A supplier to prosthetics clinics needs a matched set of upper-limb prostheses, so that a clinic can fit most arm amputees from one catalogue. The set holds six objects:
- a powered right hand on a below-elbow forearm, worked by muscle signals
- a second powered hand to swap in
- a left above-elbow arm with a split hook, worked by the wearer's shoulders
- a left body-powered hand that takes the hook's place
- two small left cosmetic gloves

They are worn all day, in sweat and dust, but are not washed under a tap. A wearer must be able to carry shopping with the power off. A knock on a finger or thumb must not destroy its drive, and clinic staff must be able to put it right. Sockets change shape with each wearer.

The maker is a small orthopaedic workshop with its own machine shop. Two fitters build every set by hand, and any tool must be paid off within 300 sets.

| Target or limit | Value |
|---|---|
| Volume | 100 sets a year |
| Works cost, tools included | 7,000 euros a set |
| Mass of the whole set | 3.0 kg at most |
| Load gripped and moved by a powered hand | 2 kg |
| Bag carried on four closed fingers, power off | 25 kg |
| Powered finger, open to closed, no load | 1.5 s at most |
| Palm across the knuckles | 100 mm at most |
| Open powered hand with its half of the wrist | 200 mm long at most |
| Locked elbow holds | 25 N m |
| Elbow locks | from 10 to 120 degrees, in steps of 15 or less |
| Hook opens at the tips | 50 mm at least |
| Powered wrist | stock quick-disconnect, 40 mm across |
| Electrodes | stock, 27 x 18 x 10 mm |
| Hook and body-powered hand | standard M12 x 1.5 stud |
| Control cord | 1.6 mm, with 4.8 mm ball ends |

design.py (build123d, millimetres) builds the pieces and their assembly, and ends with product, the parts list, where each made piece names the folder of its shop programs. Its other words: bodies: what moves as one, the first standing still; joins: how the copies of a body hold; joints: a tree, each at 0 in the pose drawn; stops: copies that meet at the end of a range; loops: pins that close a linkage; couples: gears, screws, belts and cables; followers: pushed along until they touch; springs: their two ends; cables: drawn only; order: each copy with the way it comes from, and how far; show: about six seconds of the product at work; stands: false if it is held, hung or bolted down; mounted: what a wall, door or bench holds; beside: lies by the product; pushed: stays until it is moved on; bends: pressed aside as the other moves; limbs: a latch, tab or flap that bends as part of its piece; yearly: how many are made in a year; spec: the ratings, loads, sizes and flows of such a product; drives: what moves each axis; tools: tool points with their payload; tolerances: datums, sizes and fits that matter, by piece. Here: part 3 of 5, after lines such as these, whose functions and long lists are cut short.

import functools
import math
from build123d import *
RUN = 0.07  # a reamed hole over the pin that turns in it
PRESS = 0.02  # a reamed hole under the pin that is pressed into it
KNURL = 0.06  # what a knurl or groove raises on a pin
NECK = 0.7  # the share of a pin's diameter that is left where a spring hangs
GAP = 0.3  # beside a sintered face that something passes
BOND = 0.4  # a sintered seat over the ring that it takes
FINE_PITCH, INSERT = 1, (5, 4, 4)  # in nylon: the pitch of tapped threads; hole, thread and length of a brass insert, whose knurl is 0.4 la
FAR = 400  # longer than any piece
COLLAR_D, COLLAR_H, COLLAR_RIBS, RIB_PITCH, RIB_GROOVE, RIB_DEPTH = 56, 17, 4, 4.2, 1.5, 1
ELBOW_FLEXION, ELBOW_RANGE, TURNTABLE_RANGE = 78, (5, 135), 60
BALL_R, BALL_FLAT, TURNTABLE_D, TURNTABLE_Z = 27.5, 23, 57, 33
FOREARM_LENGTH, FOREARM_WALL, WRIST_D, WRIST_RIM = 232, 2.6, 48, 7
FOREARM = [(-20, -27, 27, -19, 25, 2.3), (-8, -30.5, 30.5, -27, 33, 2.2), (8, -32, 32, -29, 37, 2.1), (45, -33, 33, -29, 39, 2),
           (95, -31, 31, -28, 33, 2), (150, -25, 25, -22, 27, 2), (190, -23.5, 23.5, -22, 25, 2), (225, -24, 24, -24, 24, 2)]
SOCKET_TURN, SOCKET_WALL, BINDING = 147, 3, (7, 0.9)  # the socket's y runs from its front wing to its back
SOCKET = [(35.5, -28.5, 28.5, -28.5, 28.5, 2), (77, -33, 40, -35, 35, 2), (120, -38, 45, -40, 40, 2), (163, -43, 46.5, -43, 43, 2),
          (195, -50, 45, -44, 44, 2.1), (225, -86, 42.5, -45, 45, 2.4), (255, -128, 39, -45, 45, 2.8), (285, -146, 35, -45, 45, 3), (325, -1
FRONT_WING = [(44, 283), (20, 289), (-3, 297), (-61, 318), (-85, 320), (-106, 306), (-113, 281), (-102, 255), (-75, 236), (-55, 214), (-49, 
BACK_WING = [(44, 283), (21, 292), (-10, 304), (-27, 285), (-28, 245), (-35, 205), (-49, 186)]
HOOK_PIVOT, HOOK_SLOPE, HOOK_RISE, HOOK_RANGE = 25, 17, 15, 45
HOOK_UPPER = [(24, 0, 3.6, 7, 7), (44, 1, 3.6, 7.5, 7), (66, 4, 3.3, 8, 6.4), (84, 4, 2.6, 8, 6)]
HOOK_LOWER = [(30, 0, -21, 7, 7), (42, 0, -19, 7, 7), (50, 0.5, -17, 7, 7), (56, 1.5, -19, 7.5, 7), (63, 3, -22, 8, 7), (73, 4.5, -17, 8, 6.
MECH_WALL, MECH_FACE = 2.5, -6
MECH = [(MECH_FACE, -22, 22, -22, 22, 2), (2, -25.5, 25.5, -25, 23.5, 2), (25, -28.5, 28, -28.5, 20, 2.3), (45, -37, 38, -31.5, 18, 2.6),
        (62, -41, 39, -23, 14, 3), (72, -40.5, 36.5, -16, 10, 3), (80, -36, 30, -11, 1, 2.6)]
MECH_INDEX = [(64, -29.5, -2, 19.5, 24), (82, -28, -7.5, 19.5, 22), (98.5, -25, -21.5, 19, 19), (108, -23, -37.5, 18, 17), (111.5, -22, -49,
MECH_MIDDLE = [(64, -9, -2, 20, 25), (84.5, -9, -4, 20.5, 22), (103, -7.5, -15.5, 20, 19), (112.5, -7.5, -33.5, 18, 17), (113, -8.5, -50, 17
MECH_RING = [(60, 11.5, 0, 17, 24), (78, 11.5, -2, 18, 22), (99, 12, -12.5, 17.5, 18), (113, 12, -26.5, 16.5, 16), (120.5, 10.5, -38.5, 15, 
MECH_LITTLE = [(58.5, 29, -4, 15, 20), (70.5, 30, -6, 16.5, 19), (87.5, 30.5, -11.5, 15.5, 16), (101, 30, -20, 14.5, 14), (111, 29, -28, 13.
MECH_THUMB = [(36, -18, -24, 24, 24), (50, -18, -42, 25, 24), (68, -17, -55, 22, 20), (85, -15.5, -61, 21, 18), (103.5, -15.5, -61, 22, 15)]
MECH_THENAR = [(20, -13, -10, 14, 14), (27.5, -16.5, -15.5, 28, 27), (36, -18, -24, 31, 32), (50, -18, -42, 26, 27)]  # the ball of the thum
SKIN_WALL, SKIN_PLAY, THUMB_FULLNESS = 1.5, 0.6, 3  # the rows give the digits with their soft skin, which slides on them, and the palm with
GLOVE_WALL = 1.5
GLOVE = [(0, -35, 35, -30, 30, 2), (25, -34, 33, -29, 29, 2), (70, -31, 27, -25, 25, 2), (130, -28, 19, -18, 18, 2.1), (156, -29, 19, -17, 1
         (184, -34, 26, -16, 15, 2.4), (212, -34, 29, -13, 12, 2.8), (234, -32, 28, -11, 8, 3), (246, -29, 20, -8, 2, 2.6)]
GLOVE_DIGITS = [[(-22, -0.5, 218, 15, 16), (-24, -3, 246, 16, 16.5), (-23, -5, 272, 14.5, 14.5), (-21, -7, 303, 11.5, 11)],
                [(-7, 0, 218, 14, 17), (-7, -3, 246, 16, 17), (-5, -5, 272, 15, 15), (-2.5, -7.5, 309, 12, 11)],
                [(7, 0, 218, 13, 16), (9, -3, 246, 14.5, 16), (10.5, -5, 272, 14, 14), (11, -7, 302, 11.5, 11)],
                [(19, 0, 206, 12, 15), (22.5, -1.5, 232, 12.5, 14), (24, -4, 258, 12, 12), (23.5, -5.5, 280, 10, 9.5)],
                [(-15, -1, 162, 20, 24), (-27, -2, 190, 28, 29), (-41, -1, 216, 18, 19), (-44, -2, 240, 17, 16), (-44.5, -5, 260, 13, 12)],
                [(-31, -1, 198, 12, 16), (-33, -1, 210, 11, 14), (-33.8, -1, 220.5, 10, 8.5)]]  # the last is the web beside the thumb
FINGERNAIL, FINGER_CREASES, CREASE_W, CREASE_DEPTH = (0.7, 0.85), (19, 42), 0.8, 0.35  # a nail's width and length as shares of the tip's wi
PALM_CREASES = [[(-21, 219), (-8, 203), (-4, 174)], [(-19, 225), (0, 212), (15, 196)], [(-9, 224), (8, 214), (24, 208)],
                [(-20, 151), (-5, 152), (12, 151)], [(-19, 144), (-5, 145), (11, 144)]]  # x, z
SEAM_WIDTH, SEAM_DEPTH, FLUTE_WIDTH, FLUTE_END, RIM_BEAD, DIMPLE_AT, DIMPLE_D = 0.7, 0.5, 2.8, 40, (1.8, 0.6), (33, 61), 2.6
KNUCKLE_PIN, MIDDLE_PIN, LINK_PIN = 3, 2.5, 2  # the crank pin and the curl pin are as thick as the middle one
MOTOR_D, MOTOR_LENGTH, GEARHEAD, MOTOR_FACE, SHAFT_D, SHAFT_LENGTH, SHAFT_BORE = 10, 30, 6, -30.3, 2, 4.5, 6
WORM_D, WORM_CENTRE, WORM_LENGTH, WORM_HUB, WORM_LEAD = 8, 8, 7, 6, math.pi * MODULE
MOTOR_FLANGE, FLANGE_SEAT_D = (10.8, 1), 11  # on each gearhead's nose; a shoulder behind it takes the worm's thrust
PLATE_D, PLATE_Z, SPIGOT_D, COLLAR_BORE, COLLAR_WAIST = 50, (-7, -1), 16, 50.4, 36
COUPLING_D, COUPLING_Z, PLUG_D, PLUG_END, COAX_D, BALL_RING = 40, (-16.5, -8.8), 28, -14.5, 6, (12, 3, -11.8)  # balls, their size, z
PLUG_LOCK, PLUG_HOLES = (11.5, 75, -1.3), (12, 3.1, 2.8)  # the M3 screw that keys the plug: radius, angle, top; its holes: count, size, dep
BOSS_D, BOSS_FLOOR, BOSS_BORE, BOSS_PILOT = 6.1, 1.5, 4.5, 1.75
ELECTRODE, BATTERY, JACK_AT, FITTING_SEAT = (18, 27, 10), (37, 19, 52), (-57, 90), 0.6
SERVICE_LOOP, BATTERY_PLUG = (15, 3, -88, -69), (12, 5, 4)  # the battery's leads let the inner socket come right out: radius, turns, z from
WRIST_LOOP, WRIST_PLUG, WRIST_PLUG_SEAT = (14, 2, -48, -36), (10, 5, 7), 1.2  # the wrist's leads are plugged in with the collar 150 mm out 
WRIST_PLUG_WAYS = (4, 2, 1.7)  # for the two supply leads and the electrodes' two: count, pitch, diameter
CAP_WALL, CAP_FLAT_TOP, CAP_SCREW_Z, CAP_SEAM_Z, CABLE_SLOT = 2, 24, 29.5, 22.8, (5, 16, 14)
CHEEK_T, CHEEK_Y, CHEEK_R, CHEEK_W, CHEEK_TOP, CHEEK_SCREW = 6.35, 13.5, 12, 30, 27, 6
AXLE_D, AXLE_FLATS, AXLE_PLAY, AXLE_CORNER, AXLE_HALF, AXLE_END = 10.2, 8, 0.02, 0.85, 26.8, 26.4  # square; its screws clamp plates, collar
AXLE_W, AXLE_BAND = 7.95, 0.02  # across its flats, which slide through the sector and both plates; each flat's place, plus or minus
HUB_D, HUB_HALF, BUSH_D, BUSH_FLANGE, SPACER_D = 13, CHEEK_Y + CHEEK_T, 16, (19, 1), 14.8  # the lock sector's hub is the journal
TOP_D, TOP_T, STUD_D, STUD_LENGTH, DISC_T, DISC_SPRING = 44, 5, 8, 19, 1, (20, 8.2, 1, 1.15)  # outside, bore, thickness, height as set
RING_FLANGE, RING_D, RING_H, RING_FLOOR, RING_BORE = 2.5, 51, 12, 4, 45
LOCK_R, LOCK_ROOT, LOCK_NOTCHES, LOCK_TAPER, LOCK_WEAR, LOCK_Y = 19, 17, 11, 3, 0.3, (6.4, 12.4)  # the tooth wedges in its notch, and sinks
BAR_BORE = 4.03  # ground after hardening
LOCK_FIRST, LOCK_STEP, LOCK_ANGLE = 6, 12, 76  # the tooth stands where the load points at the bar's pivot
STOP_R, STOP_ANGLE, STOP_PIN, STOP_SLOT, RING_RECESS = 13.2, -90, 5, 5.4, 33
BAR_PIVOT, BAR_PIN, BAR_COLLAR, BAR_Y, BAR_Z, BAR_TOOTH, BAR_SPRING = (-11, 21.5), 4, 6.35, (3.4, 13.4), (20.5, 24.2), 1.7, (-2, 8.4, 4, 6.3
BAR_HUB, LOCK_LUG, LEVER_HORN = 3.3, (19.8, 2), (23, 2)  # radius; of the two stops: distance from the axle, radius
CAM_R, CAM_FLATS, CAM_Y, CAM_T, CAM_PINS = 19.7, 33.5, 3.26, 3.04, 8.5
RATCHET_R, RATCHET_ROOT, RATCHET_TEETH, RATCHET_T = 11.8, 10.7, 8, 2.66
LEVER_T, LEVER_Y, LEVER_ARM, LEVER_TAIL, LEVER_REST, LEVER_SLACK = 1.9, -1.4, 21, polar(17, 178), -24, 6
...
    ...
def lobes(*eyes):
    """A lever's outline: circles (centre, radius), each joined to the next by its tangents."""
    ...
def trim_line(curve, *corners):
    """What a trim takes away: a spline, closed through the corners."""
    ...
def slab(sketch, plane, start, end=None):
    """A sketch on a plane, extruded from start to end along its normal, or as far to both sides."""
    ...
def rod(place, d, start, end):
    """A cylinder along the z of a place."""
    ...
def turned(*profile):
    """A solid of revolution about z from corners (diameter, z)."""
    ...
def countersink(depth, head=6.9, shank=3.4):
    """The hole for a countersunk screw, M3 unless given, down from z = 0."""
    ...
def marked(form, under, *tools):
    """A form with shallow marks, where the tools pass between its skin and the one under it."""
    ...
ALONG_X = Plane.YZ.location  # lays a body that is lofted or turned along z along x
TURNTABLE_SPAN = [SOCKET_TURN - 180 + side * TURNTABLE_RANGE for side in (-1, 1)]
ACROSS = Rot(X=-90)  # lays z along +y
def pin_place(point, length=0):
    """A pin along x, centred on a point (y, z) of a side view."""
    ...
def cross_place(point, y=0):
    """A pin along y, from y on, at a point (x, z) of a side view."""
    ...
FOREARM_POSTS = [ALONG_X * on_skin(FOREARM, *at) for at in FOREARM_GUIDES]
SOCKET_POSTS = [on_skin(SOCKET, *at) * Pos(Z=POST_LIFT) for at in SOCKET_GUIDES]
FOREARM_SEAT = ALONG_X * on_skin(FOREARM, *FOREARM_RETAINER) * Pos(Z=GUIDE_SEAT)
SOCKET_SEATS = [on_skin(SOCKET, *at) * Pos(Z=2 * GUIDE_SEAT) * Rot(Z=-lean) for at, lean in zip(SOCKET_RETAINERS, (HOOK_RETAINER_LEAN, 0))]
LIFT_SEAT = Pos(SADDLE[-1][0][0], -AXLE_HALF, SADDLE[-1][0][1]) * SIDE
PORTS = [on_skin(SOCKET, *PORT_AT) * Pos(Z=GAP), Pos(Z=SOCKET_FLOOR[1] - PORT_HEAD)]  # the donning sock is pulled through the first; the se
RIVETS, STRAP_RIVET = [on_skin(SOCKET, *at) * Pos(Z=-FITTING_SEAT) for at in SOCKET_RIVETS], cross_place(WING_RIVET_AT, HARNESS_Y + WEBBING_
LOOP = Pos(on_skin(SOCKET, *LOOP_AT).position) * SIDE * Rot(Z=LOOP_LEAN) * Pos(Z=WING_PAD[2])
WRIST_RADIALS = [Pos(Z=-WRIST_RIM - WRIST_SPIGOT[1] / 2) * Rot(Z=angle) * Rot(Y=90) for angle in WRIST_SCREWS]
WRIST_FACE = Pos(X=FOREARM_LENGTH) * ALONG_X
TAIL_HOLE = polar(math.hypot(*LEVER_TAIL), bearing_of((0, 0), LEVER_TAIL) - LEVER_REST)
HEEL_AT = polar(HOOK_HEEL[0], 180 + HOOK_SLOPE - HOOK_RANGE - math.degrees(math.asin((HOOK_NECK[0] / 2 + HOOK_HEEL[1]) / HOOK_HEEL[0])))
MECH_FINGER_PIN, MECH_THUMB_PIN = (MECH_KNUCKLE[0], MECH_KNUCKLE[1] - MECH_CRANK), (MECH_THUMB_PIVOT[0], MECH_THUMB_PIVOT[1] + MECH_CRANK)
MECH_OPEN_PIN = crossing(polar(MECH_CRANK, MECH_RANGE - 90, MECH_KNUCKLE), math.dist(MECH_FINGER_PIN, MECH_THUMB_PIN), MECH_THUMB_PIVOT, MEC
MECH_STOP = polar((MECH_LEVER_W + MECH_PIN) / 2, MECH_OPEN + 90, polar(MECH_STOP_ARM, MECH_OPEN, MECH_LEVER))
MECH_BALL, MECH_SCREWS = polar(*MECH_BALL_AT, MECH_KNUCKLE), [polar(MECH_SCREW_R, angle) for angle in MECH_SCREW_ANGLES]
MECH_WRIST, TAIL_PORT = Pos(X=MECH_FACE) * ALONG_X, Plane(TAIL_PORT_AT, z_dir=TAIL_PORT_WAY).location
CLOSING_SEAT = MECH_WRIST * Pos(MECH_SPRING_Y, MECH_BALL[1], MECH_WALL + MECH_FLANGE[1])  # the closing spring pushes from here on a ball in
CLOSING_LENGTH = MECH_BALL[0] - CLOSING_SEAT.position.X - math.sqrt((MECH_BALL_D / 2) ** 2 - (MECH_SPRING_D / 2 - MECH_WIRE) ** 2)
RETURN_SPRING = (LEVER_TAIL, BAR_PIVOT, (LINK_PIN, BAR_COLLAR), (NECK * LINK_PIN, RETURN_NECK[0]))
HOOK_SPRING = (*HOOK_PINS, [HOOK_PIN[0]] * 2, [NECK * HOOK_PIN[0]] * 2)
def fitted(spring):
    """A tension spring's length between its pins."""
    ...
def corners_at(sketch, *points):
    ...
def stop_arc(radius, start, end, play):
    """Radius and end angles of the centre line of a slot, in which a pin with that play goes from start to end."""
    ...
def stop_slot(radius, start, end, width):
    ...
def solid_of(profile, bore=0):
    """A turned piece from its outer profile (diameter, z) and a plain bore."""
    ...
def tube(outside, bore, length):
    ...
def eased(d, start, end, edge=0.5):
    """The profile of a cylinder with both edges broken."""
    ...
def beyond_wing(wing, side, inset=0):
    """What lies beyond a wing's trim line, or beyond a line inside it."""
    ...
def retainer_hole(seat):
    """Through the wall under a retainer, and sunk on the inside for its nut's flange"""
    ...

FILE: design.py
def make_upper_socket():
    wings = (FRONT_WING, FAR), (BACK_WING, -FAR)
    with BuildPart() as binding:  # the rolled edge
        for wing in wings:
            add(beyond_wing(*wing, BINDING[0]))
        add(skin(SOCKET, -BINDING[1], steps=24, seam=60), mode=KEEP)
    with BuildPart() as socket:
        add(skin(SOCKET, steps=24, seam=60))
        add(binding.part)
        with Locations(LOOP):  # flat seat of the shoulder strap
            Box(*WING_PAD[:2], WING_PAD[2] + 2 * SOCKET_WALL, align=HIGH)
            Box(CABLE_D + 2 * GAP, 2 * WING_PAD[1], CABLE_D + GAP, align=HIGH, mode=CUT)  # the lock cord slides under the strap
        add(rod(STRAP_RIVET, 12, -WEBBING_T, -10))
        add(rod(PORTS[0], PORT_D, 0, -10))
        add([rod(place, GUIDE_D + 2.5, GUIDE_SEAT, -10) for place in SOCKET_POSTS])
        add([rod(place, RETAINER_FOOT[0] + 4, 0, -10) for place in SOCKET_SEATS])
        add(skin(SOCKET, SOCKET_WALL, (SOCKET_FLOOR[1], SOCKET[-1][0] + 1), steps=24, seam=60), mode=CUT)
        add(rod(Pos(), RING_D + BOND, TURNTABLE_Z, SOCKET_FLOOR[0]), mode=CUT)
        for wing in wings:
            add(beyond_wing(*wing), mode=CUT)
        for place, grip in ((RIVETS[0], RIVET_GRIP), (RIVETS[1], RIVET_GRIP), (STRAP_RIVET, STRAP_RIVET_GRIP)):
            add([rod(place, RIVET_BACK[0] + 1, *span) for span in ((0, 3), (-grip, -10))], mode=CUT)
            add(rod(place, RIVET_D + 0.1, 1, -10), mode=CUT)
        for place in PORTS:
            add(rod(place, PORT_D + 0.4, 0, 3), mode=CUT)
            add(rod(place, PORT_BORE, 1, -8), mode=CUT)
        add([rod(place, INSERT[0], 1, GUIDE_SEAT - INSERT[2] - 1) for place in SOCKET_POSTS], mode=CUT)  # blind
        add([retainer_hole(place) for place in SOCKET_SEATS], mode=CUT)
    return socket.part


def loop_run():
    """The straight of the shoulder strap, between its fold and the bend that lays it on the harness."""
    drop = HARNESS_Y + WEBBING_T - LOOP.position.Y - 2 * (LOOP_R + WEBBING_T / 2)
    return drop / math.sin(math.radians(LOOP_FOLD))


def make_shoulder_loop():
    """Elastic, from its hem on the front wing over the shoulder to the harness."""
    with BuildPart() as loop:
        with BuildSketch(Plane.YZ):
            with BuildLine():
                leg = Line((0, WEBBING_T / 2), (LOOP_H, WEBBING_T / 2))
                hem = JernArc(leg @ 0, -(leg % 0), FOLD_PLIES * WEBBING_T / 2, -180)
                Line(hem @ 1, hem @ 1 + (hem % 1) * LOOP_HEM)
                for bend, length in ((LOOP_FOLD, loop_run()), (180 - LOOP_FOLD, LOOP_W)):
                    fold = JernArc(leg @ 1, leg % 1, LOOP_R + WEBBING_T / 2, -bend)
                    leg = Line(fold @ 1, fold @ 1 + (fold % 1) * length)
            trace(line_width=WEBBING_T)
        extrude(amount=LOOP_W / 2, both=True)
    return loop.part

def strap_fold(name):
    """How far a strap turns at its fold, and the angle by which the fold's line is off square."""
    (first, _), (second, _) = WEBS[name][3]
    turn = (second - first) % 360
    return turn, turn / 2 - 90


def strap_leg(length, slant=0):
    """From a round-cornered end, half a width behind the seam, to a slanted fold."""
    half, lean = WEBBING_W / 2, WEBBING_W / 2 * math.tan(math.radians(slant))
    with BuildSketch() as leg:
        add(figure((-half, -half), (length + lean, -half), (length - lean, half), (-half, half)))
        fillet(leg.vertices().group_by(Axis.X)[0], 3)
    return leg.sketch


def flat_strap(length):
    with BuildSketch() as flat:
        with Locations((length / 2, 0)):
            RectangleRounded(length + WEBBING_W, WEBBING_W, 3)
    return flat.sketch


def straight_strap(name, hanger=False):
    """A strap that hangs straight, with a hole for a cord's hanger in its free end; its twist is left out"""
    (_, length), = WEBS[name][3]
    with BuildPart() as strap:
        extrude(flat_strap(length), WEBBING_T)
        if hanger:
            with Locations((length, 0)):
                Hole(CABLE_D)
    return strap.part


def folded_strap(name):
    """A strap that is rolled over once, at a slant."""
    (_, _, outward, ((_, first), (_, second))), (turn, slant) = WEBS[name], strap_fold(name)
    radius, along = FOLD_PLIES * WEBBING_T / 2, Vector(polar(1, 90 + slant))
    advance = -math.pi * radius * math.tan(math.radians(slant))
    axis = Plane((first, 0, WEBBING_T / 2 - outward * radius), x_dir=(0, 0, outward), z_dir=along * advance)
    with BuildPart() as fold:
        with BuildLine():
            Helix(2 * abs(advance), abs(advance), radius, lefthand=outward * advance < 0)
        with BuildSketch(Plane.XZ):
            with Locations((radius, 0)):
                Rectangle(WEBBING_T, WEBBING_W / math.cos(math.radians(slant)))
        sweep(is_frenet=True)
    with BuildPart() as strap:
        extrude(strap_leg(first, slant), WEBBING_T)
        add(axis.location * fold.part)
        end = Pos(Vector(first, 0, -2 * outward * radius) + along * advance + Vector(polar(second, turn))) * Rot(Z=turn + 180)
        extrude(end * strap_leg(second, -slant), WEBBING_T)
    return strap.part


def make_wing_strap():
    """Elastic, so that the sound shoulder can draw the cross away from the socket."""
    with BuildPart() as strap:
        add(folded_strap("Wing"))
        Hole((RIVET_D + 0.1) / 2)
    return strap.part


def make_suspension_strap():
    return folded_strap("Suspension")


def make_front_strap():
    return folded_strap("Front")


def make_buckle_strap():
    return straight_strap("Buckle")


def make_axilla_strap():
    return straight_strap("Axilla")


def make_back_strap():
    return folded_strap("Back")


def make_hook_strap():
    return straight_strap("Hook", hanger=True)


def make_control_strap():  # it draws the lift cord
    return straight_strap("Control", hanger=True)


def guide_profile(*foot):
    d, length = GUIDE_STUD
    seat = [(foot[0], 0), foot, (GUIDE_D, foot[1])] if foot else [(GUIDE_D, 0)]
    return [(d - 1, -length), (d, 0.5 - length), (d, 0), *seat, (GUIDE_D, GUIDE_H - 1), (GUIDE_D - 2, GUIDE_H)]


def make_cable_guide(*foot):
    with BuildPart() as guide:
        add(solid_of(guide_profile(*foot)))
        add(rod(cross_place((0, GUIDE_EYE)), GUIDE_BORE, -GUIDE_D, GUIDE_D), mode=CUT)
        add(relief(GUIDE_STUD[0], 0.7, -1.1, 1.1), mode=CUT)
    return guide.part


def make_cable_retainer():
    """A guide that takes a cable's pull: the wall is clamped between its wide foot and a flanged nut."""
    return make_cable_guide(*RETAINER_FOOT)


def relief(thread, pitch, start, width):
    """The groove in which a thread runs out."""
    return Pos(Z=start) * tube(thread + 1, thread - 1.4 * pitch, width)


# ---------------------------------------------------------------- Cable arm: turntable and elbow
def ring_profile():
    return [(TURNTABLE_D - 1, 0), (TURNTABLE_D, 0.5), (TURNTABLE_D, RING_FLANGE), (RING_D, RING_FLANGE), (RING_D, RING_H - 0.5), (RING_D - 1, RING_H)]


def turntable_slot():
    return stop_slot(*stop_arc(STOP_R, *(STOP_ANGLE + end for end in TURNTABLE_SPAN), STOP_SLOT - STOP_PIN), STOP_SLOT)


def make_turntable_ring():
    with BuildPart() as ring:
        add(solid_of(ring_profile(), STUD_D + 0.1))
        add(rod(Pos(), RING_BORE, RING_FLOOR, RING_H), mode=CUT)
        with Locations(*((0, 0, z) for z in RING_GROOVES)):  # keys for the resin
            add(tube(RING_D + 1, RING_D - 2 * RIB_DEPTH, RIB_GROOVE), mode=CUT)
        add(rod(Pos(), RING_RECESS, 0, GAP), mode=CUT)  # only its rim bears on the friction disc
        extrude(turntable_slot(), RING_FLOOR, mode=CUT)
    return ring.part


def top_plate_profile():
    return eased(TOP_D, 0, TOP_T, 0.3) + [(STUD_D, TOP_T), (STUD_D, TOP_T + STUD_LENGTH - 1), (STUD_D - 2, TOP_T + STUD_LENGTH)]


def make_turntable_plate():
    with BuildPart() as plate:
        add(solid_of(top_plate_profile()))
        with Locations((0, 0, TOP_T)):
            with GridLocations(2 * CHEEK_SCREW, 2 * CHEEK_Y + CHEEK_T, 2, 2):
                CounterSinkHole(3.4 / 2, 6.9 / 2, counter_sink_angle=90)
        add(rod(Pos(*BAR_SPRING[:2]), BAR_SPRING[2] + GAP, 0, SPRING_POCKET), mode=CUT)
        add(rod(Pos(*polar(STOP_R, STOP_ANGLE)), STOP_PIN - PRESS, 0, TOP_T), mode=CUT)
        add([rod(Pos(*at), 2, 0, TOP_T) for at in CHECK_SCREWS], mode=CUT)  # M2
        for turn in (0, 180):  # M2.5, for the cap
            add(rod(Rot(Z=turn) * pin_place((0, CAP_SCREW_Z - CHEEK_TOP)), 2.5, TOP_D / 2 - 8, TOP_D), mode=CUT)
    return plate.part


def make_friction_disc():
    """Centred on the stud and keyed by the stop pin, so that it covers the plate's screws and rubs on the ring"""
    with BuildPart() as disc:
        add(tube(TOP_D, STUD_D + GAP, DISC_T))
        with Locations(polar(STOP_R, STOP_ANGLE)):
            Hole((STOP_PIN + 0.1) / 2)
    return disc.part


def make_elbow_cheek():
    with BuildPart() as cheek:
        with BuildSketch():
            Circle(CHEEK_R)
            add(figure(polar(CHEEK_R, -12), (CHEEK_W / 2, LOCK_ROOT), (CHEEK_W / 2, CHEEK_TOP), (-CHEEK_W / 2, CHEEK_TOP), (-CHEEK_W / 2, LOCK_ROOT), polar(CHEEK_R, 192)))
            Circle(BUSH_D / 2, mode=CUT)
            with Locations(BAR_PIVOT):
                Circle((BAR_PIN - PRESS) / 2, mode=CUT)
        extrude(amount=CHEEK_T)
        for x in (-CHEEK_SCREW, CHEEK_SCREW):  # M3
            add(rod(cross_place((x, CHEEK_T / 2)), 3, CHEEK_TOP - 9, CHEEK_TOP), mode=CUT)
    return cheek.part


def bush_profile():
    (d, t), outside = BUSH_FLANGE, BUSH_D + 2 * PRESS
    return [(d, -t), (d, 0), (outside, 0), (outside, CHEEK_T - 0.5), (outside - 0.6, CHEEK_T)]


def make_axle_bush():
    return solid_of(bush_profile(), HUB_D)


def make_axle_spacer():
    return tube(SPACER_D, HUB_D + 0.1, SPACER_LENGTH)


def make_axle_collar():
    return tube(HUB_D - GAP, AXLE_D + 0.1, AXLE_HALF - STRAP_T - HUB_HALF)


def make_elbow_axle():
    with BuildPart() as axle:
        add(solid_of(eased(AXLE_D, -AXLE_END, AXLE_END, 0.3)))
        Box(AXLE_W, AXLE_W, FAR, mode=KEEP)
        for way in (-1, 1):  # M5
            add(rod(Pos(), 5, way * AXLE_END, way * (AXLE_END - 12)), mode=CUT)
    return axle.part


def axle_hole(play=AXLE_PLAY):
    with BuildSketch() as hole:
        RectangleRounded(AXLE_FLATS + play, AXLE_FLATS + play, AXLE_CORNER)
    return hole.sketch


def tooth_flank(angle, side, rise, play=0):
    """A point on a flank of the lock's tooth, so far above its tip."""
    return polar(side * ((BAR_TOOTH + play) / 2 + rise * math.tan(math.radians(LOCK_TAPER))), angle - 90, polar(LOCK_ROOT + rise, angle))


def sector_rim():
    lug = bearing_of((0, 0), BAR_PIVOT) + touching(BAR_PIVOT, BAR_HUB, LOCK_LUG) + 90 - ELBOW_RANGE[0]
    with BuildSketch() as rim:
        Circle(LOCK_R)
        add(lobes(((0, 0), LOCK_R - 4), (polar(LOCK_LUG[0], lug), LOCK_LUG[1])))  # meets the bar's hub when the arm is straight
    return rim.sketch


def make_lock_sector():
    with BuildSketch() as notch:
        add(lobes(*(((rise, 0), tooth_flank(90, 1, rise, 0.01)[0]) for rise in (-LOCK_WEAR, 3))))
    with BuildPart() as sector:
        with BuildSketch(Plane.XY.offset(-LOCK_Y[1])):
            add(sector_rim())
            with PolarLocations(LOCK_ROOT, LOCK_NOTCHES, 90 + LOCK_ANGLE - LOCK_FIRST, -LOCK_STEP * LOCK_NOTCHES):
                add(notch.sketch, mode=CUT)
        extrude(amount=LOCK_Y[1] - LOCK_Y[0])
        add(solid_of(eased(HUB_D - RUN, -HUB_HALF, HUB_HALF, GAP)))
        extrude(axle_hole(), HUB_HALF, both=True, mode=CUT)
    return sector.part


def make_lock_bar():
    under, top = BAR_Z
    tooth = [tooth_flank(LOCK_ANGLE, side, rise) for side, rise in ((-1, 3.8), (-1, 0), (1, 0), (1, 2.7), (2.4, 4.2))]
    with BuildPart() as bar:
        with BuildSketch() as shape:
            add(figure((BAR_PIVOT[0], top), polar(top - BAR_PIVOT[1], -75, BAR_PIVOT), (-4, under), *tooth, (4, top)))
            fillet(corners_at(shape, tooth[0], tooth[3]), 1.3)
            with Locations(BAR_PIVOT):
                Circle(BAR_HUB)
                Circle(BAR_BORE / 2, mode=CUT)
        extrude(amount=BAR_Y[1] - BAR_Y[0])
        add(rod(cross_place((BAR_SPRING[0], BAR_Y[1] - BAR_SPRING[1])), BAR_SPRING[2] + GAP, top - SPRING_SEAT, top), mode=CUT)
    return bar.part


def make_bar_spacer():
    with BuildPart() as spacer:
        add(tube(BAR_COLLAR, BAR_PIN + 0.1, BAR_SPACER))
        add(Pos(Z=SPACER_NECK_AT) * tube(BAR_COLLAR + 1, *RETURN_NECK), mode=CUT)  # for the return spring's loop
    return spacer.part


def alternator_holes():
    with BuildSketch() as holes:
        Circle(HUB_D / 2)
        with PolarLocations(CAM_PINS, 2):
            Circle(LINK_PIN / 2)
    return holes.sketch


def make_alternator_cam():
    with BuildPart() as cam:
        with BuildSketch():
            Circle(CAM_R)
            Rectangle(CAM_FLATS, CAM_FLATS, rotation=LOCK_ANGLE, mode=KEEP)
            add(alternator_holes(), mode=CUT)
        extrude(amount=CAM_T)
    return cam.part


def make_alternator_ratchet():
    faces = [LEVER_REST + LEVER_SLACK + k * 360 / RATCHET_TEETH for k in range(RATCHET_TEETH)]
    with BuildPart() as ratchet:
        with BuildSketch():
            add(figure(*(polar(r, angle) for angle in faces for r in (RATCHET_ROOT, RATCHET_R))))
            add(alternator_holes(), mode=CUT)
        extrude(amount=RATCHET_T)
    return ratchet.part


def make_lock_lever():
    edge, spacer, beside = RATCHET_ROOT + PAWL_T, bearing_of((0, 0), BAR_PIVOT) - LEVER_REST, touching(BAR_PIVOT, BAR_COLLAR / 2, LEVER_HORN)
    with BuildPart() as lever:
        with BuildSketch():
            add(lobes((TAIL_HOLE, 3), ((0, 0), HUB_D / 2 + 3), ((LEVER_ARM, 0), 2.8)))
            for angle in (spacer + beside, spacer - beside - LEVER_STROKE):  # horns that meet the bar's spacer at both ends of the stroke
                add(lobes(((0, 0), 6), (polar(LEVER_HORN[0], angle), LEVER_HORN[1])))
            add(figure((edge, 0), (edge, -PAWL_LENGTH), (edge + 3, -PAWL_LENGTH), (edge + 7, 0)))  # carries the pawl on its edge
            Circle(HUB_D / 2, mode=CUT)
            with Locations(TAIL_HOLE):
                Circle(LINK_PIN / 2, mode=CUT)
            with Locations((LEVER_ARM, 0)):
                Circle(1, mode=CUT)
        extrude(amount=LEVER_T)
    return lever.part


def make_pawl_spring():
    reach = LEVER_T + GAP + PAWL_W
    with BuildPart() as pawl:
        with BuildSketch():
            add(figure((0, 0), (PAWL_ROOT, 0), (PAWL_ROOT, reach - PAWL_W), (PAWL_LENGTH, reach - PAWL_W), (PAWL_LENGTH, reach), (0, reach)))
        extrude(amount=PAWL_T)
    return pawl.part


def check_pawl_line():
    """The check pawl's tip on the ratchet, the length of its leaf, and the centre of the bend into its foot."""
    tip, outer = polar(CHECK_R, CHECK_ANGLE), CHECK_BEND + PAWL_T
    start = polar(-CHECK_BEND, CHECK_ANGLE, tip)
    length = (CHEEK_TOP - outer - start[1]) / math.sin(math.radians(CHECK_ANGLE - 90))
    return tip, length, polar(length, CHECK_ANGLE - 90, start)


def make_check_pawl():
    """Keeps the ratchet from going back with the lever."""
    (tip, _, knee), (foot, leaf), outer = check_pawl_line(), CHECK_Y, CHECK_BEND + PAWL_T
    with BuildPart() as pawl:
        with BuildSketch(Plane.XZ.offset(-foot)):
            with BuildLine():
                inside, outside = (CenterArc(knee, radius, 90, CHECK_ANGLE - 90) for radius in (CHECK_BEND, outer))
                Polyline(inside @ 1, tip, polar(PAWL_T, CHECK_ANGLE, tip), outside @ 1)
                Polyline(inside @ 0, (CHECK_FOOT[1], CHEEK_TOP - PAWL_T), (CHECK_FOOT[1], CHEEK_TOP), outside @ 0)
            make_face()
        extrude(amount=foot - leaf - PAWL_W)
        with Locations((CHECK_FOOT[0], leaf)):
            Box(FAR, FAR, FAR, align=(Align.MAX, Align.MAX, Align.CENTER), mode=CUT)
        with Locations(*CHECK_SCREWS):
            Cylinder(2.2 / 2, FAR, mode=CUT)
    return pawl.part


def elbow_ball(wall):
    top = TURNTABLE_Z - GAP + wall
    half = [(BALL_FLAT - wall, -BALL_R), (BALL_FLAT - wall, CAP_FLAT_TOP), (TURNTABLE_D / 2 + 1 - wall, top)]
    with BuildPart() as ball:
        with BuildSketch(Plane.XZ):
            with BuildLine():
                arc = CenterArc((0, 0), BALL_R - wall, -90, 90)
                Polyline(arc @ 1, (TURNTABLE_D / 2 - GAP - wall, top), (0, top), arc @ 0)
            make_face()
        revolve(axis=Axis.Z)
        add(slab(figure((0, -FAR), *half, *((-y, z) for y, z in half[::-1])), Plane.YZ, FAR), mode=KEEP)
    return ball.part


def make_elbow_cap():
    with BuildPart() as cap:
        add(marked(elbow_ball(0), elbow_ball(SEAM_DEPTH), rod(Pos(Z=CAP_SEAM_Z), 2 * TURNTABLE_D, 0, SEAM_WIDTH)))
        add(elbow_ball(CAP_WALL), mode=CUT)
        add(rod(ACROSS, HUB_D + GAP, -FAR, FAR), mode=CUT)
        for turn in (0, 180):
            place = Rot(Z=turn) * pin_place((0, CAP_SCREW_Z))
            add(rod(place, 6, TOP_D / 2, BALL_R - 0.5))
            add(rod(place, 2.8, 0, FAR), mode=CUT)
            add(rod(place, 5, CAP_SCREW_SEAT, FAR), mode=CUT)
        with BuildSketch(Plane.YZ):  # the lock cable's window
            with Locations((LEVER_Y + LEVER_T / 2, CABLE_SLOT[2])):
                RectangleRounded(*CABLE_SLOT[:2], 1.5)
        extrude(amount=FAR, mode=CUT)
    return cap.part


# ---------------------------------------------------------------- Cable arm: forearm, wrist and hook
def saddle_bed(grow):
    """The outline of a saddle plate's pocket or of the pad round it, open to the rear: the forearm slides on to the plates once the axle has lined them up."""
    hub, waist, tip = ((at, radius + grow) for at, radius in SADDLE)
    with BuildSketch() as bed:
        add(lobes(hub, waist, tip))
        add(lobes(((-BALL_R, 0), hub[1]), hub, tip))
    return bed.sketch


def make_saddle_plate():
    with BuildPart() as plate:
        with BuildSketch():
            add(lobes(*SADDLE))
            add(axle_hole(), mode=CUT)
            with Locations(SADDLE[-1][0]):  # M5
                Circle(SHOULDER_THREAD / 2, mode=CUT)
        extrude(amount=STRAP_T)
    return plate.part


def wrist_pad(grow, depth):
    """The raised pad by the wrist, or grown, the seam round it; the wrist holds by friction, and the pad works no catch"""
    more = math.degrees(grow / (WRIST_D / 2))
    with BuildPart() as pad:
        with BuildSketch(Plane.XY.rotated((WRIST_LATCH_FROM - more, 0, 0))):
            with Locations((FOREARM[-1][0] - 0.5 + grow, WRIST_D / 2 - depth)):
                Rectangle(WRIST_LATCH[0] + 2 * grow, depth + WRIST_LATCH[1], align=(Align.MAX, Align.MIN))
        revolve(axis=Axis.X, revolution_arc=WRIST_LATCH[2] + 2 * more)
    return pad.part


def make_cable_forearm():
    end, seat = FOREARM[-1][0], FOREARM[-1][0] - WRIST_SPIGOT[1] - 1
    with BuildPart() as pads:  # beds of the saddle plates
        for way in (-1, 1):
            add(slab(saddle_bed(STRAP_PAD_RIM), Plane.XZ, way * STRAP_PAD_Y, way * BALL_R * 2))
        add(ALONG_X * skin(FOREARM, FOREARM_WALL / 2, steps=24, seam=270), mode=KEEP)
    with BuildPart() as forearm:
        add(ALONG_X * skin(FOREARM, steps=24, seam=270))
        add(wrist_pad(SEAM_WIDTH, 1.1), mode=CUT)
        add(wrist_pad(0, 1.8))
        add(ALONG_X * skin(FOREARM, FOREARM_WALL, (FOREARM[0][0] - 1, seat), steps=24, seam=270), mode=CUT)
        add(rod(ALONG_X, WRIST_SPIGOT[0] + BOND, seat - 1, end), mode=CUT)
        add(pads.part)
        add(rod(LIFT_SEAT, LIFT_EYE[0] + 1, 1, LIFT_STUD[0] - LIFT_EYE[1] - GAP))
        add(rod(LIFT_SEAT, SHOULDER_D + 0.1, 0, LIFT_STUD[0]), mode=CUT)
        add(slab(trim_line(FOREARM_TRIM, (FOREARM_TRIM[-1][0], FAR), (-FAR, FAR), (-FAR, FOREARM_TRIM[0][1])), Plane.XZ, FAR), mode=CUT)
        add(Rot(Y=ELBOW_RANGE[1] - 90) * turned(*FOLD_ROOM), mode=CUT)  # the socket lies here at full flexion
        add(elbow_ball(-2 * GAP), mode=CUT)
        add(slab(saddle_bed(BOND / 2), Plane.XZ, AXLE_HALF + 0.1), mode=CUT)
        add(rod(ACROSS, AXLE_SCREW_HEAD + 2 * GAP, -FAR, FAR), mode=CUT)
        for place in FOREARM_POSTS:
            add(rod(place, GUIDE_D + 2, GUIDE_SEAT, -GUIDE_STUD[1] + GUIDE_SEAT))
            add(rod(place, INSERT[0], 1, GUIDE_SEAT - INSERT[2] - 1), mode=CUT)
        add(rod(FOREARM_SEAT, RETAINER_FOOT[0] + 1, 0, -2))
        add(retainer_hole(FOREARM_SEAT), mode=CUT)
        for place in WRIST_RADIALS:
            add(rod(WRIST_FACE * place, 3.4, 0, WRIST_D), mode=CUT)
            add(rod(WRIST_FACE * place, 6.2, WRIST_SEAT, WRIST_D), mode=CUT)
    return forearm.part


def wrist_profile():
    (d, length), back = WRIST_SPIGOT, -WRIST_RIM - WRIST_SPIGOT[1]
    return [(d - 1.6, back), (d, back + 0.8), (d, -WRIST_RIM), (WRIST_D, -WRIST_RIM), (WRIST_D, -2), (WRIST_D - 1.2, -0.6), (WRIST_D - 4, 0)]


def make_wrist_body():
    with BuildPart() as wrist:
        add(solid_of(wrist_profile(), WRIST_THREAD))
        add(Pos(Z=-WASHER_GROOVE[2]) * tube(*WASHER_GROOVE), mode=CUT)
        add([rod(place, 3, WRIST_SPIGOT[0] / 2 - 9, WRIST_D / 2) for place in WRIST_RADIALS], mode=CUT)  # M3
    return wrist.part


def make_friction_washer():
    """Drawn at its free thickness, into the groove's floor and the stud's flange"""
    return tube(*WASHER)


def hook_stud_profile():
    (d, t), (neck, length) = HOOK_FLANGE, HOOK_NECK
    return [(WRIST_THREAD - 2, -WRIST_STUD), (WRIST_THREAD, 1 - WRIST_STUD), (WRIST_THREAD, 0), *eased(d, 0, t), (neck + 2, t), (neck, t + length)]


def make_hook_stud():
    with BuildPart() as stud:
        add(solid_of(hook_stud_profile()))
        add(relief(WRIST_THREAD, WRIST_PITCH, -2.5, 2.5), mode=CUT)
        Box(HOOK_FLATS, FAR, FAR, mode=KEEP)
    return stud.part


def tine(root, side):
    """One finger of the hook, flat where it meets the other; the lower one is serrated."""
    form, under = (digit(hook_rows(root, side), None, wall=wall, steps=28, seam=90 * side) for wall in (0, SERRATION[2]))
    with BuildSketch() as grooves:
        with Locations(SERRATION_AT), GridLocations(SERRATION_PITCH, 0, SERRATIONS, 1):
            Rectangle(*SERRATION[:2], rotation=SERRATION_SLANT)
    with BuildPart() as finger:
        add(form if side > 0 else marked(form, under, *slab(grooves.sketch, Plane.XY, FAR)))
        split(bisect_by=Plane.XY, keep=Keep.TOP if side > 0 else Keep.BOTTOM)
    return Pos(Z=HOOK_RISE) * finger.part


def fixed_finger_casting():
    root, neck = (HOOK_LOWER[0][0], HOOK_LOWER[0][2] + HOOK_RISE), HOOK_PIVOT - STUD_LIFT - HOOK_FLANGE[1] - HOOK_NECK[1]
    with BuildPart() as finger:
        with BuildSketch(Plane.XZ.offset(-HOOK_GAP)):
            add(lobes(((0, 0), HOOK_HUB + 1), (root, 6), (HOOK_PINS[1], 3.5)))
            with Locations(HOOK_PINS[1]):  # the gate's pad
                Rectangle(3, 3.7, align=(Align.CENTER, Align.MAX))
            add(figure((12, -8), root, polar(3.5, 225, HOOK_PINS[1])))
            Rectangle(neck, HOOK_NECK[0], rotation=HOOK_SLOPE, align=(Align.MAX, Align.CENTER))
        extrude(amount=-HOOK_PLATE)
        with BuildSketch(Plane.XZ):  # behind the other finger's hub the neck is as wide as both
            Rectangle(neck, HOOK_NECK[0], rotation=HOOK_SLOPE, align=(Align.MAX, Align.CENTER))
            Rectangle(2 * HOOK_HUB + 1.2, FAR, mode=CUT)
        extrude(amount=HOOK_PLATE + HOOK_GAP, both=True)
        add(rod(cross_place(root), 9, -4.5, 1))
        add(tine(HOOK_LOWER, -1))
    return finger.part


def make_fixed_hook_finger():
    with BuildPart() as finger:
        add(fixed_finger_casting())
        add(rod(ACROSS, HOOK_BUSH[0], -FAR, FAR), mode=CUT)
        add(rod(cross_place(HOOK_PINS[1]), HOOK_PIN[0] - PRESS, -FAR, FAR), mode=CUT)
    return finger.part


def hook_bush_profile():
    outside, end = HOOK_BUSH[0] + 2 * PRESS, HOOK_SCREW[0] - HOOK_GAP - RUN
    return [(HOOK_BUSH[1], RUN - HOOK_GAP), (HOOK_BUSH[1], HOOK_GAP), (outside, HOOK_GAP), *eased(outside, 0, end, 0.2)[2:]]


def make_hook_bush():
    """Its flange lies between the hubs and its end under the screw's head, so that steel runs on bronze only"""
    return solid_of(hook_bush_profile(), SHOULDER_D + RUN)


def moving_finger_casting():
    root = (HOOK_UPPER[0][0] - 1, HOOK_UPPER[0][2] + HOOK_RISE)
    with BuildPart() as finger:
        with BuildSketch(Plane.XZ.offset(HOOK_GAP)):
            add(lobes(((0, 0), HOOK_HUB), (root, 5.5), (HOOK_LEVER, 3.2)))
            add(figure((0, 0), root, polar(3.2, 165, HOOK_LEVER), (7, 17), polar(HOOK_HUB, 120)))
            add(lobes(((6, 10), 5), (HEEL_AT, HOOK_HEEL[1])))  # the heel meets the neck when the hook is open
        extrude(amount=HOOK_PLATE)
        add(tine(HOOK_UPPER, 1))
    return finger.part


def make_moving_hook_finger():
    with BuildPart() as finger:
        add(moving_finger_casting())
        for point, d in (((0, 0), SHOULDER_THREAD), (HOOK_PINS[0], HOOK_PIN[0] - PRESS), (HOOK_LEVER, 2.5)):
            add(rod(cross_place(point), d, -FAR, FAR), mode=CUT)
    return finger.part


# ---------------------------------------------------------------- Mechanical hand
def mech_finger(rows, wall=SKIN_WALL + SKIN_PLAY):
    return digit(rows, (0, 1, 0), wall=wall, seam=270)


def finger_window():
    """Where the finger pair leaves the body, under the skin"""
    room = MECH_HUB_R + 0.7
    top, under = polar(room, 92, MECH_KNUCKLE), polar(room, 180, MECH_KNUCKLE)
    with BuildSketch() as side:
        with Locations(MECH_KNUCKLE):
            Circle(room)
        add(figure(under, top, polar(40, MECH_RANGE - 6, top), (FAR, -FAR), (under[0], -FAR)))
    return slab(side.sketch, Plane.XZ, -2, FAR)


@functools.cache
def mech_shell():
    with BuildPart() as room:
        add(ALONG_X * skin(MECH, MECH_WALL, (MECH_FACE + MECH_WALL, MECH_KNUCKLE[0] - 6), seam=270))
        add(rod(TAIL_PORT, 2 * HOUSING_D, 0, -TAIL_PORT_DEPTH - 3), mode=CUT)  # the boss that stops the cable's housing
    with BuildPart() as shell:
        add(ALONG_X * skin(MECH, seam=270))
        for rows in (MECH_RING, MECH_LITTLE):
            add(mech_finger(rows))
        add(room.part, mode=CUT)
        add(finger_window(), mode=CUT)
        add(slab(figure((MECH_THUMB_PIVOT[0] - MECH_THUMB_R - 2, -10.5), (FAR, -10.5), (FAR, -FAR), (MECH_THUMB_PIVOT[0] - MECH_THUMB_R - 2, -FAR)), Plane.XZ, 4.5, 31.5), mode=CUT)
        add(rod(CLOSING_SEAT, MECH_SPRING_D + 1, 0, CLOSING_LENGTH), mode=CUT)
        add(rod(TAIL_PORT, HOUSING_D + 0.2, 10, -TAIL_PORT_DEPTH), mode=CUT)
        add(rod(TAIL_PORT, CABLE_D + 0.8, 0, -TAIL_PORT_DEPTH - 4), mode=CUT)
        add(rod(MECH_WRIST, MECH_NECK[0] + GAP, -1, 2 * MECH_WALL), mode=CUT)
        add([MECH_WRIST * Pos(*at) * Rot(X=180) * countersink(2 * MECH_WALL) for at in MECH_SCREWS], mode=CUT)
    return shell.part


def mech_lid_room():
    return slab(figure(*MECH_SPLIT, (MECH_SPLIT[-1][0], -FAR), (MECH_SPLIT[0][0], -FAR)), Plane.XZ, -FAR, 31)


def mech_half(mode):
    post = Pos(*MECH_BOSS)
    with BuildPart() as half:
        add(mech_shell())
        add(rod(post, 8, *MECH_POST))
        add(mech_lid_room(), mode=mode)
    return half.part


def make_hand_body():
    with BuildPart() as body:
        add(mech_half(CUT))
        add(rod(Pos(*MECH_BOSS), BOSS_PILOT, -FAR, MECH_SEAT + 11), mode=CUT)
    return body.part


def make_hand_palm():
    with BuildPart() as palm:
        add(mech_half(KEEP))
        add(rod(Pos(*MECH_BOSS), 2.4, -FAR, 0), mode=CUT)
        add(rod(Pos(*MECH_BOSS), BOSS_BORE, -FAR, MECH_SEAT), mode=CUT)
    return palm.part


def mech_slots(pivot, pin, toward, near):
    """The slots in a digit's hub for the link, and for the frame and what lies beside it from y = near; both come from the bearings toward."""
    frame = lobes((pivot, 6), (polar(20, toward[0], pivot), 13))
    strap = lobes((pin, 4.2), (polar(20, toward[1], pin), 14))
    return (slab(frame, Plane.XZ, -MECH_FRAME_Y - MECH_FRAME_T / 2 - GAP, GAP - near) + slab(strap, Plane.XZ.offset(-MECH_LINK_Y), MECH_LINK_T / 2 + GAP)
            + [rod(cross_place(pivot), MECH_PIVOT - PRESS, -FAR, FAR), rod(cross_place(pin), MECH_PIN - PRESS, -FAR, MECH_FRAME_Y)])

def make_finger_pair():
    with BuildPart() as pair:
        add(cross_place(MECH_KNUCKLE) * solid_of([*eased(2 * MECH_HUB_R, MECH_INDEX[0][1] - 3, 0, MECH_HUB_EDGE)[:2], (2 * MECH_HUB_R, MECH_MIDDLE[0][1] + 10.5)]))
        for rows in (MECH_INDEX, MECH_MIDDLE):
            add(mech_finger(rows))
        for tool in mech_slots(MECH_KNUCKLE, MECH_FINGER_PIN, (175, 165), MECH_FRAME_Y - MECH_FRAME_T / 2):
            add(tool, mode=CUT)
        with BuildSketch(Plane.XZ.offset(-MECH_SPRING_Y)):  # room for the spring and its ball
            add(lobes((polar(2.5, 180, MECH_BALL), MECH_SPRING_D / 2 + 0.7), (polar(20, 180 - MECH_RANGE / 2, MECH_BALL), 12)))
        extrude(amount=MECH_SPRING_D / 2 + GAP, both=True, mode=CUT)
        with Locations(cross_place(MECH_BALL, MECH_SPRING_Y)):
            Sphere(MECH_BALL_D / 2 + GAP, mode=CUT)
        add(rod(cross_place(MECH_BALL), MECH_PIVOT - PRESS, MECH_LINK_Y - 4, FAR), mode=CUT)
    return pair.part


def make_hand_thumb():
    with BuildPart() as thumb:
        add(cross_place(MECH_THUMB_PIVOT, MECH_THUMB[0][1]) * solid_of(eased(2 * MECH_THUMB_R, -MECH_THUMB_R, MECH_THUMB_R, MECH_HUB_EDGE)))
        add(digit(MECH_THUMB, (0, 1, 0), THUMB_FULLNESS, SKIN_WALL + SKIN_PLAY))
        for tool in mech_slots(MECH_THUMB_PIVOT, MECH_THUMB_PIN, (100, 30), MECH_LEVER_Y - MECH_LEVER_T):
            add(tool, mode=CUT)
        add(cross_place(MECH_THUMB_PIVOT, MECH_LEVER_Y - MECH_LEVER_T - GAP) * tube(2 * MECH_PIVOT, MECH_PIVOT - PRESS, MECH_LEVER_T + 0.22))  # runs on the frame's side
    return thumb.part


def hand_form(wall, spare=0):
    """The outside of the mechanical hand's palm and fingers; with a wall, the room in their skin, so far beyond the wrist."""
    under = wall - SKIN_WALL
    with BuildPart() as form:
        add(ALONG_X * skin(MECH, under, (MECH_FACE - spare, MECH[-1][0] - under), seam=0))
        for rows in (MECH_INDEX, MECH_MIDDLE, MECH_RING, MECH_LITTLE):
            add(mech_finger(rows, wall))
    return form.part


def thumb_form(wall):
    return digit(MECH_THENAR + MECH_THUMB[2:], (0, 1, 0), THUMB_FULLNESS, wall, steps=20)


def make_hand_skin():
    """The soft cover shuts in link, lever and spring, and gives the pinch its faces; it is rolled on over the fingers."""
    with BuildPart() as cover:
        add(hand_form(0))
        add(hand_form(SKIN_WALL, 1), mode=CUT)
        add(thumb_form(SKIN_WALL), mode=CUT)
        add(rod(TAIL_PORT, HOUSING_D + BOND, 10, -TAIL_PORT_DEPTH), mode=CUT)
    return cover.part


def make_thumb_skin():  # moulded apart, and bonded to the palm's skin all round its root
    with BuildPart() as cover:
        add(thumb_form(0))
        add(thumb_form(SKIN_WALL), mode=CUT)
        add(hand_form(0), mode=CUT)
    return cover.part


FRAME_HOLES = [(MECH_KNUCKLE, MECH_PIVOT + RUN), (MECH_THUMB_PIVOT, MECH_PIVOT + RUN), (MECH_LEVER, MECH_PIN - PRESS), (MECH_STOP, MECH_PIN - PRESS)]


def make_hand_frame():
    root, (x, _), (under, top) = CLOSING_SEAT.position.X, MECH_THUMB_PIVOT, MECH_FRAME_Z
    with BuildPart() as frame:
        with BuildSketch():
            add(figure((root, under), (x, -9), (x, top), (root, top)))
            add(lobes(((MECH_KNUCKLE[0] - 1, top - 3.6), 3.6), ((x, top - 7), 7), (MECH_THUMB_PIVOT, 5)))
            with Locations(MECH_KNUCKLE):
                Circle(3.6)
        extrude(amount=MECH_FRAME_T)
        for at, d in FRAME_HOLES:
            with Locations(at):
                Hole(d / 2)
    return frame.part


def make_hand_lever():
    """The cable draws its long arm; the slot in its short arm drives the thumb's link pin"""
    near, far = (math.dist(pin, MECH_LEVER) + more for pin, more in ((MECH_THUMB_PIN, -0.5), (MECH_OPEN_PIN, 0.5)))
    with BuildPart() as lever:
        with BuildSketch():
            add(lobes(((-far, 0), MECH_LEVER_W / 2), ((MECH_STOP_ARM + 1, 0), MECH_LEVER_W / 2), ((MECH_LEVER_ARM, 0), 2.5)))
            with Locations((-(near + far) / 2, 0)):
                SlotCenterToCenter(far - near, MECH_PIN + GAP, mode=CUT)
        extrude(amount=MECH_LEVER_T)
        Hole((MECH_PIN + RUN) / 2)
        with Locations((MECH_LEVER_ARM, 0)):
            Hole(1)
    return lever.part


def make_hand_link():
    with BuildPart() as strap:
        with BuildSketch():
            add(lobes((MECH_THUMB_PIN, 3.5), (MECH_FINGER_PIN, 3.5)))
            with Locations(MECH_THUMB_PIN, MECH_FINGER_PIN):
                Circle((MECH_PIN + RUN) / 2, mode=CUT)
        extrude(amount=MECH_LINK_T)
    return strap.part


def hand_flange_profile():
    d, proud = MECH_NECK
    return [(WRIST_THREAD - 2, -MECH_STUD), (WRIST_THREAD, 1 - MECH_STUD), (WRIST_THREAD, -proud), (d, -proud), (d, MECH_WALL),
            *eased(MECH_FLANGE[0], MECH_WALL, MECH_WALL + MECH_FLANGE[1])]


def make_hand_flange():
    with BuildPart() as flange:
        add(solid_of(hand_flange_profile()))
        add(relief(WRIST_THREAD, WRIST_PITCH, -MECH_NECK[1] - 2, 2), mode=CUT)
        with Locations(*MECH_SCREWS):  # M3
            Hole(1.5)
        with Locations(MECH_WRIST.inverse() * CLOSING_SEAT):
            Hole((MECH_ROD[0] - PRESS) / 2, MECH_ROD[2])
    return flange.part


# ---------------------------------------------------------------- Cosmetic glove
def glove_palm(wall, spare):
    return skin(GLOVE, wall, (-wall - spare, GLOVE[-1][0] - wall), steps=24, seam=15)


def glove_digit(rows):
    """A finger or thumb, with its nail on the back and its creases on the palm's side."""
    x, y, z, width, _ = rows[-1]
    with BuildSketch() as nail:
        with Locations((x, z - width / 5)):
            RectangleRounded(*(share * width for share in FINGERNAIL), width / 4)
    with BuildSketch() as creases:
        with Locations(*((between(rows, [row[2] for row in rows], z - drop)[0], z - drop) for drop in FINGER_CREASES)):
            Rectangle(0.8 * width, CREASE_W)
    return marked(digit(rows, seam=200), digit(rows, wall=CREASE_DEPTH, seam=200), *slab(nail.sketch, Plane.XZ, -y, -FAR), *slab(creases.sketch, Plane.XZ, -y, FAR))


@functools.cache
def glove_form(spare=0):
    with BuildSketch() as creases:
        for points in PALM_CREASES:
            SlotArc(Edge.make_three_point_arc(*points), CREASE_W)
    with BuildPart() as form:
        add(marked(glove_palm(0, spare), glove_palm(CREASE_DEPTH, spare), *slab(creases.sketch, Plane.XZ, 0, FAR)))
        for rows in GLOVE_DIGITS[:-1]:
            add(glove_digit(rows))
        add(digit(GLOVE_DIGITS[-1], seam=200))
    return form.part


def make_glove():
    with BuildPart() as room:
        add(glove_palm(GLOVE_WALL, 0))
        for rows in GLOVE_DIGITS:
            add(digit(rows, wall=GLOVE_WALL, seam=200))
    with BuildPart() as glove:
        add(glove_form())
        add(room.part, mode=CUT)
    return glove.part


# ---------------------------------------------------------------- Springs, as tubes of their fitted length, without the loops round the pins
def make_bar_spring():
    return tube(BAR_SPRING[2], BAR_SPRING[2] - 2 * BAR_WIRE, BAR_SPRING[3])


def make_return_spring():
    return tube(RETURN_D, RETURN_D - 2 * RETURN_WIRE, fitted(RETURN_SPRING))


def make_hook_spring():
    return tube(HOOK_SPRING_D, HOOK_SPRING_D - 2 * HOOK_WIRE, fitted(HOOK_SPRING))


def make_closing_spring():
    return tube(MECH_SPRING_D, MECH_SPRING_D - 2 * MECH_WIRE, CLOSING_LENGTH)


# ---------------------------------------------------------------- Bought parts
def screw(d, length, head, key, under=0):
    """A screw with its shank to -z, a head of that profile and a hexagon socket."""
    with BuildPart() as part:
        add(solid_of([(0.78 * d, -length), (d, 0.12 * d - length), (d, under), *head]))
        with BuildSketch(Plane.XY.offset(head[-1][1])):
            RegularPolygon(key / 2, 6, major_radius=False)
        extrude(amount=-0.35 * d, mode=CUT)
    return part.part


def button_screw(d, length):
    head, height, key = {2.5: (4.7, 1.4, 1.5), 3: (5.7, 1.65, 2), 4: (7.6, 2.2, 2.5), 5: (9.5, 2.75, 3)}[d]
    return screw(d, length, [(head, 0), (head, 0.15 * height), (0.85 * head, 0.55 * height), (1.3 * key, height)], key)


def cap_screw(length):
    return screw(2, length, [(3.8, 0), (3.8, 2)], 1.5)


def sunk_screw(length):
    return screw(3, length, [(6.7, 0)], 2, -1.85)


def tapping_screw(length):
    return screw(2.2, length, [(4.2, 0), (4.2, 1.06), (2.8, 1.83)], 1.3)


def dowel(d, length):
    return solid_of(eased(d, 0, length, 0.1 * d))


def knurled_pin(d, length, band=None, necks=()):
    """A pin with a knurled or grooved band, at its top unless given, and with necks for the loops of springs."""
    start, end = band or (length - 2.2, length - 0.5)
    steps = [(d, start), (d + KNURL, start + 0.1), (d + KNURL, end - 0.1), (d, end)]
    steps += [(size * d, z + side * d) for z in necks for size, side in ((1, -0.3), (NECK, -0.25), (NECK, 0.25), (1, 0.3))]
    return solid_of(sorted(eased(d, 0, length, 0.1 * d) + steps, key=lambda corner: corner[1]))


def gearmotor():
    with BuildPart() as case:
        add(solid_of([(MOTOR_D - 1, -MOTOR_LENGTH), (MOTOR_D - 1, 1.5 - MOTOR_LENGTH), (MOTOR_D - 0.1, 1.5 - MOTOR_LENGTH), (MOTOR_D - 0.1, -GEARHEAD - 4),
                      *eased(MOTOR_D, -GEARHEAD - 4, 0, 0.3)[1:]]))
        Cylinder(SHAFT_D / 2 + 0.02, GEARHEAD, align=HIGH, mode=CUT)
    return case.part


def flanged_gearmotor():
    with BuildPart() as case:
        add(gearmotor())
        add(Pos(Z=-MOTOR_FLANGE[1]) * tube(MOTOR_FLANGE[0], WORM_HUB, MOTOR_FLANGE[1]))
    return case.part


def motor_shaft():
    return knurled_pin(SHAFT_D, GEARHEAD + SHAFT_LENGTH, (GEARHEAD + 1, GEARHEAD + 4))


def coupling_plug():
    count, ball, z = BALL_RING
    with BuildPart() as plug:
        add(solid_of([(PLUG_D, PLUG_END), (PLUG_D, PLATE_Z[0]), (SPIGOT_D, PLATE_Z[0]), (SPIGOT_D, PLATE_Z[1] - 0.3)]))
        add(rod(Pos(), COAX_D + 0.1, PLUG_END, PLATE_Z[1] - 2), mode=CUT)
        with Locations((0, 0, z)), PolarLocations(PLUG_D / 2 - 0.2, count, 15):
            Sphere(ball / 2, rotation=(0, 0, 180))
        with Locations((0, 0, PLATE_Z[0])), PolarLocations(PLUG_LOCK[0], PLUG_HOLES[0], PLUG_LOCK[1]):
            Hole(PLUG_HOLES[1] / 2, PLUG_HOLES[2])
    return plug.part


def coupling_socket():
    (bottom, top), (_, ball, z), bore, floor = COUPLING_Z, BALL_RING, PLUG_D + 0.1, PLUG_END - 0.05
    race = [(bore, z + ball / 2), (bore + ball, z + ball / 2), (bore + ball, z - ball / 2), (bore, z - ball / 2)]
    with BuildPart() as socket:
        add(turned((0, bottom), *eased(COUPLING_D, bottom, top), (bore, top), *race, (bore, floor), (COAX_D, floor), (COAX_D, PLATE_Z[1] - 2.2), (0, PLATE_Z[1] - 2.2)))
        add(wrist_plug_body(), mode=CUT)
    return socket.part


def wrist_plug_body(oversize=0):
    with BuildPart() as body:
        with BuildSketch(Plane.XY.offset(COUPLING_Z[0] + WRIST_PLUG_SEAT)) as face:
            Rectangle(WRIST_PLUG[0] + oversize, WRIST_PLUG[1] + oversize)
            chamfer(face.vertices().group_by(Axis.Y)[-1], 1)  # its key
        extrude(amount=-WRIST_PLUG[2])
    return body.part


def wrist_plug():
    count, pitch, way_d = WRIST_PLUG_WAYS
    with BuildPart() as plug:
        add(wrist_plug_body(2 * PRESS))
        with Locations((0, 0, COUPLING_Z[0] + WRIST_PLUG_SEAT)), GridLocations(pitch, 0, count, 1):
            Hole(way_d / 2)
    return plug.part


def battery():
    with BuildPart() as pack:
        with BuildSketch():
            SlotOverall(*BATTERY[:2])
        extrude(amount=BATTERY[2])
        with Locations((0, 0, BATTERY[2])):
            Box(*BATTERY_PLUG, align=LOW)
    return pack.part


def electrode():
    with BuildPart() as unit:
        Box(*ELECTRODE[:2], ELECTRODE[2] - 1, align=HIGH)
        with Locations((0, 0, -ELECTRODE[2])), GridLocations(0, 9, 1, 3):
            Box(12, 4, 1, align=LOW)
    return unit.part


def disc_spring():
    outside, bore, thickness, height = DISC_SPRING
    return turned((outside, 0), (outside, thickness), (bore, height), (bore, height - thickness))


def lock_nut():
    with BuildPart() as nut:
        with BuildSketch():
            RegularPolygon(13 / 2, 6, major_radius=False)
        extrude(amount=6.8)
        Cylinder(12.2 / 2, 9.2, align=LOW)
        Hole(STUD_D / 2)
    return nut.part


def buckle():
    """Its bar holds the buckle strap, and grips the front strap where that is set."""
    with BuildPart() as slider:
        Box(8, WEBBING_W + 3, 2 * WEBBING_T + 3)
        fillet(slider.edges().filter_by(Axis.X), 1.4)
        Box(8, WEBBING_W + 0.2, 2 * WEBBING_T, mode=CUT)
    return slider.part


def cap_rivet(grip, head=((5.6, 1.4), (2.4, 2.3))):
    back, thickness = RIVET_BACK
    return solid_of([(back - 1, -grip - thickness), (back, -grip), (RIVET_D, -grip), (RIVET_D, 0), (7, 0), *head])


def eye_rivet():
    with BuildPart() as rivet:
        add(cap_rivet(RIVET_GRIP, ((7, 1.4), (5.6, 2.8), (2.4, 3.7))))
        add(rod(cross_place((0, CABLE_D)), CABLE_D + BOND, -RIVET_BACK[0], RIVET_BACK[0]), mode=CUT)
    return rivet.part


def shoulder_screw(shoulder, length):
    return screw(SHOULDER_THREAD, length, [(SHOULDER_D, 0), (SHOULDER_D, shoulder), (10, shoulder), (10, shoulder + 1.5), (8, shoulder + 2.5)], 3)


def tee_nut():
    barrel, length, flange, thickness = TEE_NUT
    return solid_of([(flange, -thickness), (flange, 0), (barrel, 0), (barrel, length)], GUIDE_STUD[0])


def eye_terminal():
    outside, thickness, reach = LIFT_EYE
    with BuildPart() as eye:
        add(tube(outside, SHOULDER_D + 0.1, thickness))
        add(rod(pin_place((0, thickness / 2)), thickness - 0.2, outside / 2 - 1, outside / 2 + 2))
        add(rod(pin_place((0, thickness / 2)), 3, outside / 2 + 1, reach))
        add(rod(pin_place((0, thickness / 2)), CABLE_D, outside / 2 + 3, reach), mode=CUT)
    return eye.part


def swivel_terminal():
    """A ball on a stud through the hook's lever, with the sleeve that is crimped on the cord."""
    with BuildPart() as swivel:
        add(solid_of([(3.2, -HOOK_PLATE - 0.8), (4, -HOOK_PLATE - 0.1), (2.4, -HOOK_PLATE - 0.1), (2.4, 0), (4, 0), (6, 1.2), (6, 4.8), (4, 6)]))
        add(rod(pin_place((0, 3)), 3, 0, 14))
        add(rod(pin_place((0, 3)), CABLE_D, 5, 14), mode=CUT)
    return swivel.part


def ball_end():
    return solid_of([(3, -7), (3, -1.9), (4.4, -1), (4.8, 0), (4.4, 1), (3, 1.9)], CABLE_D)
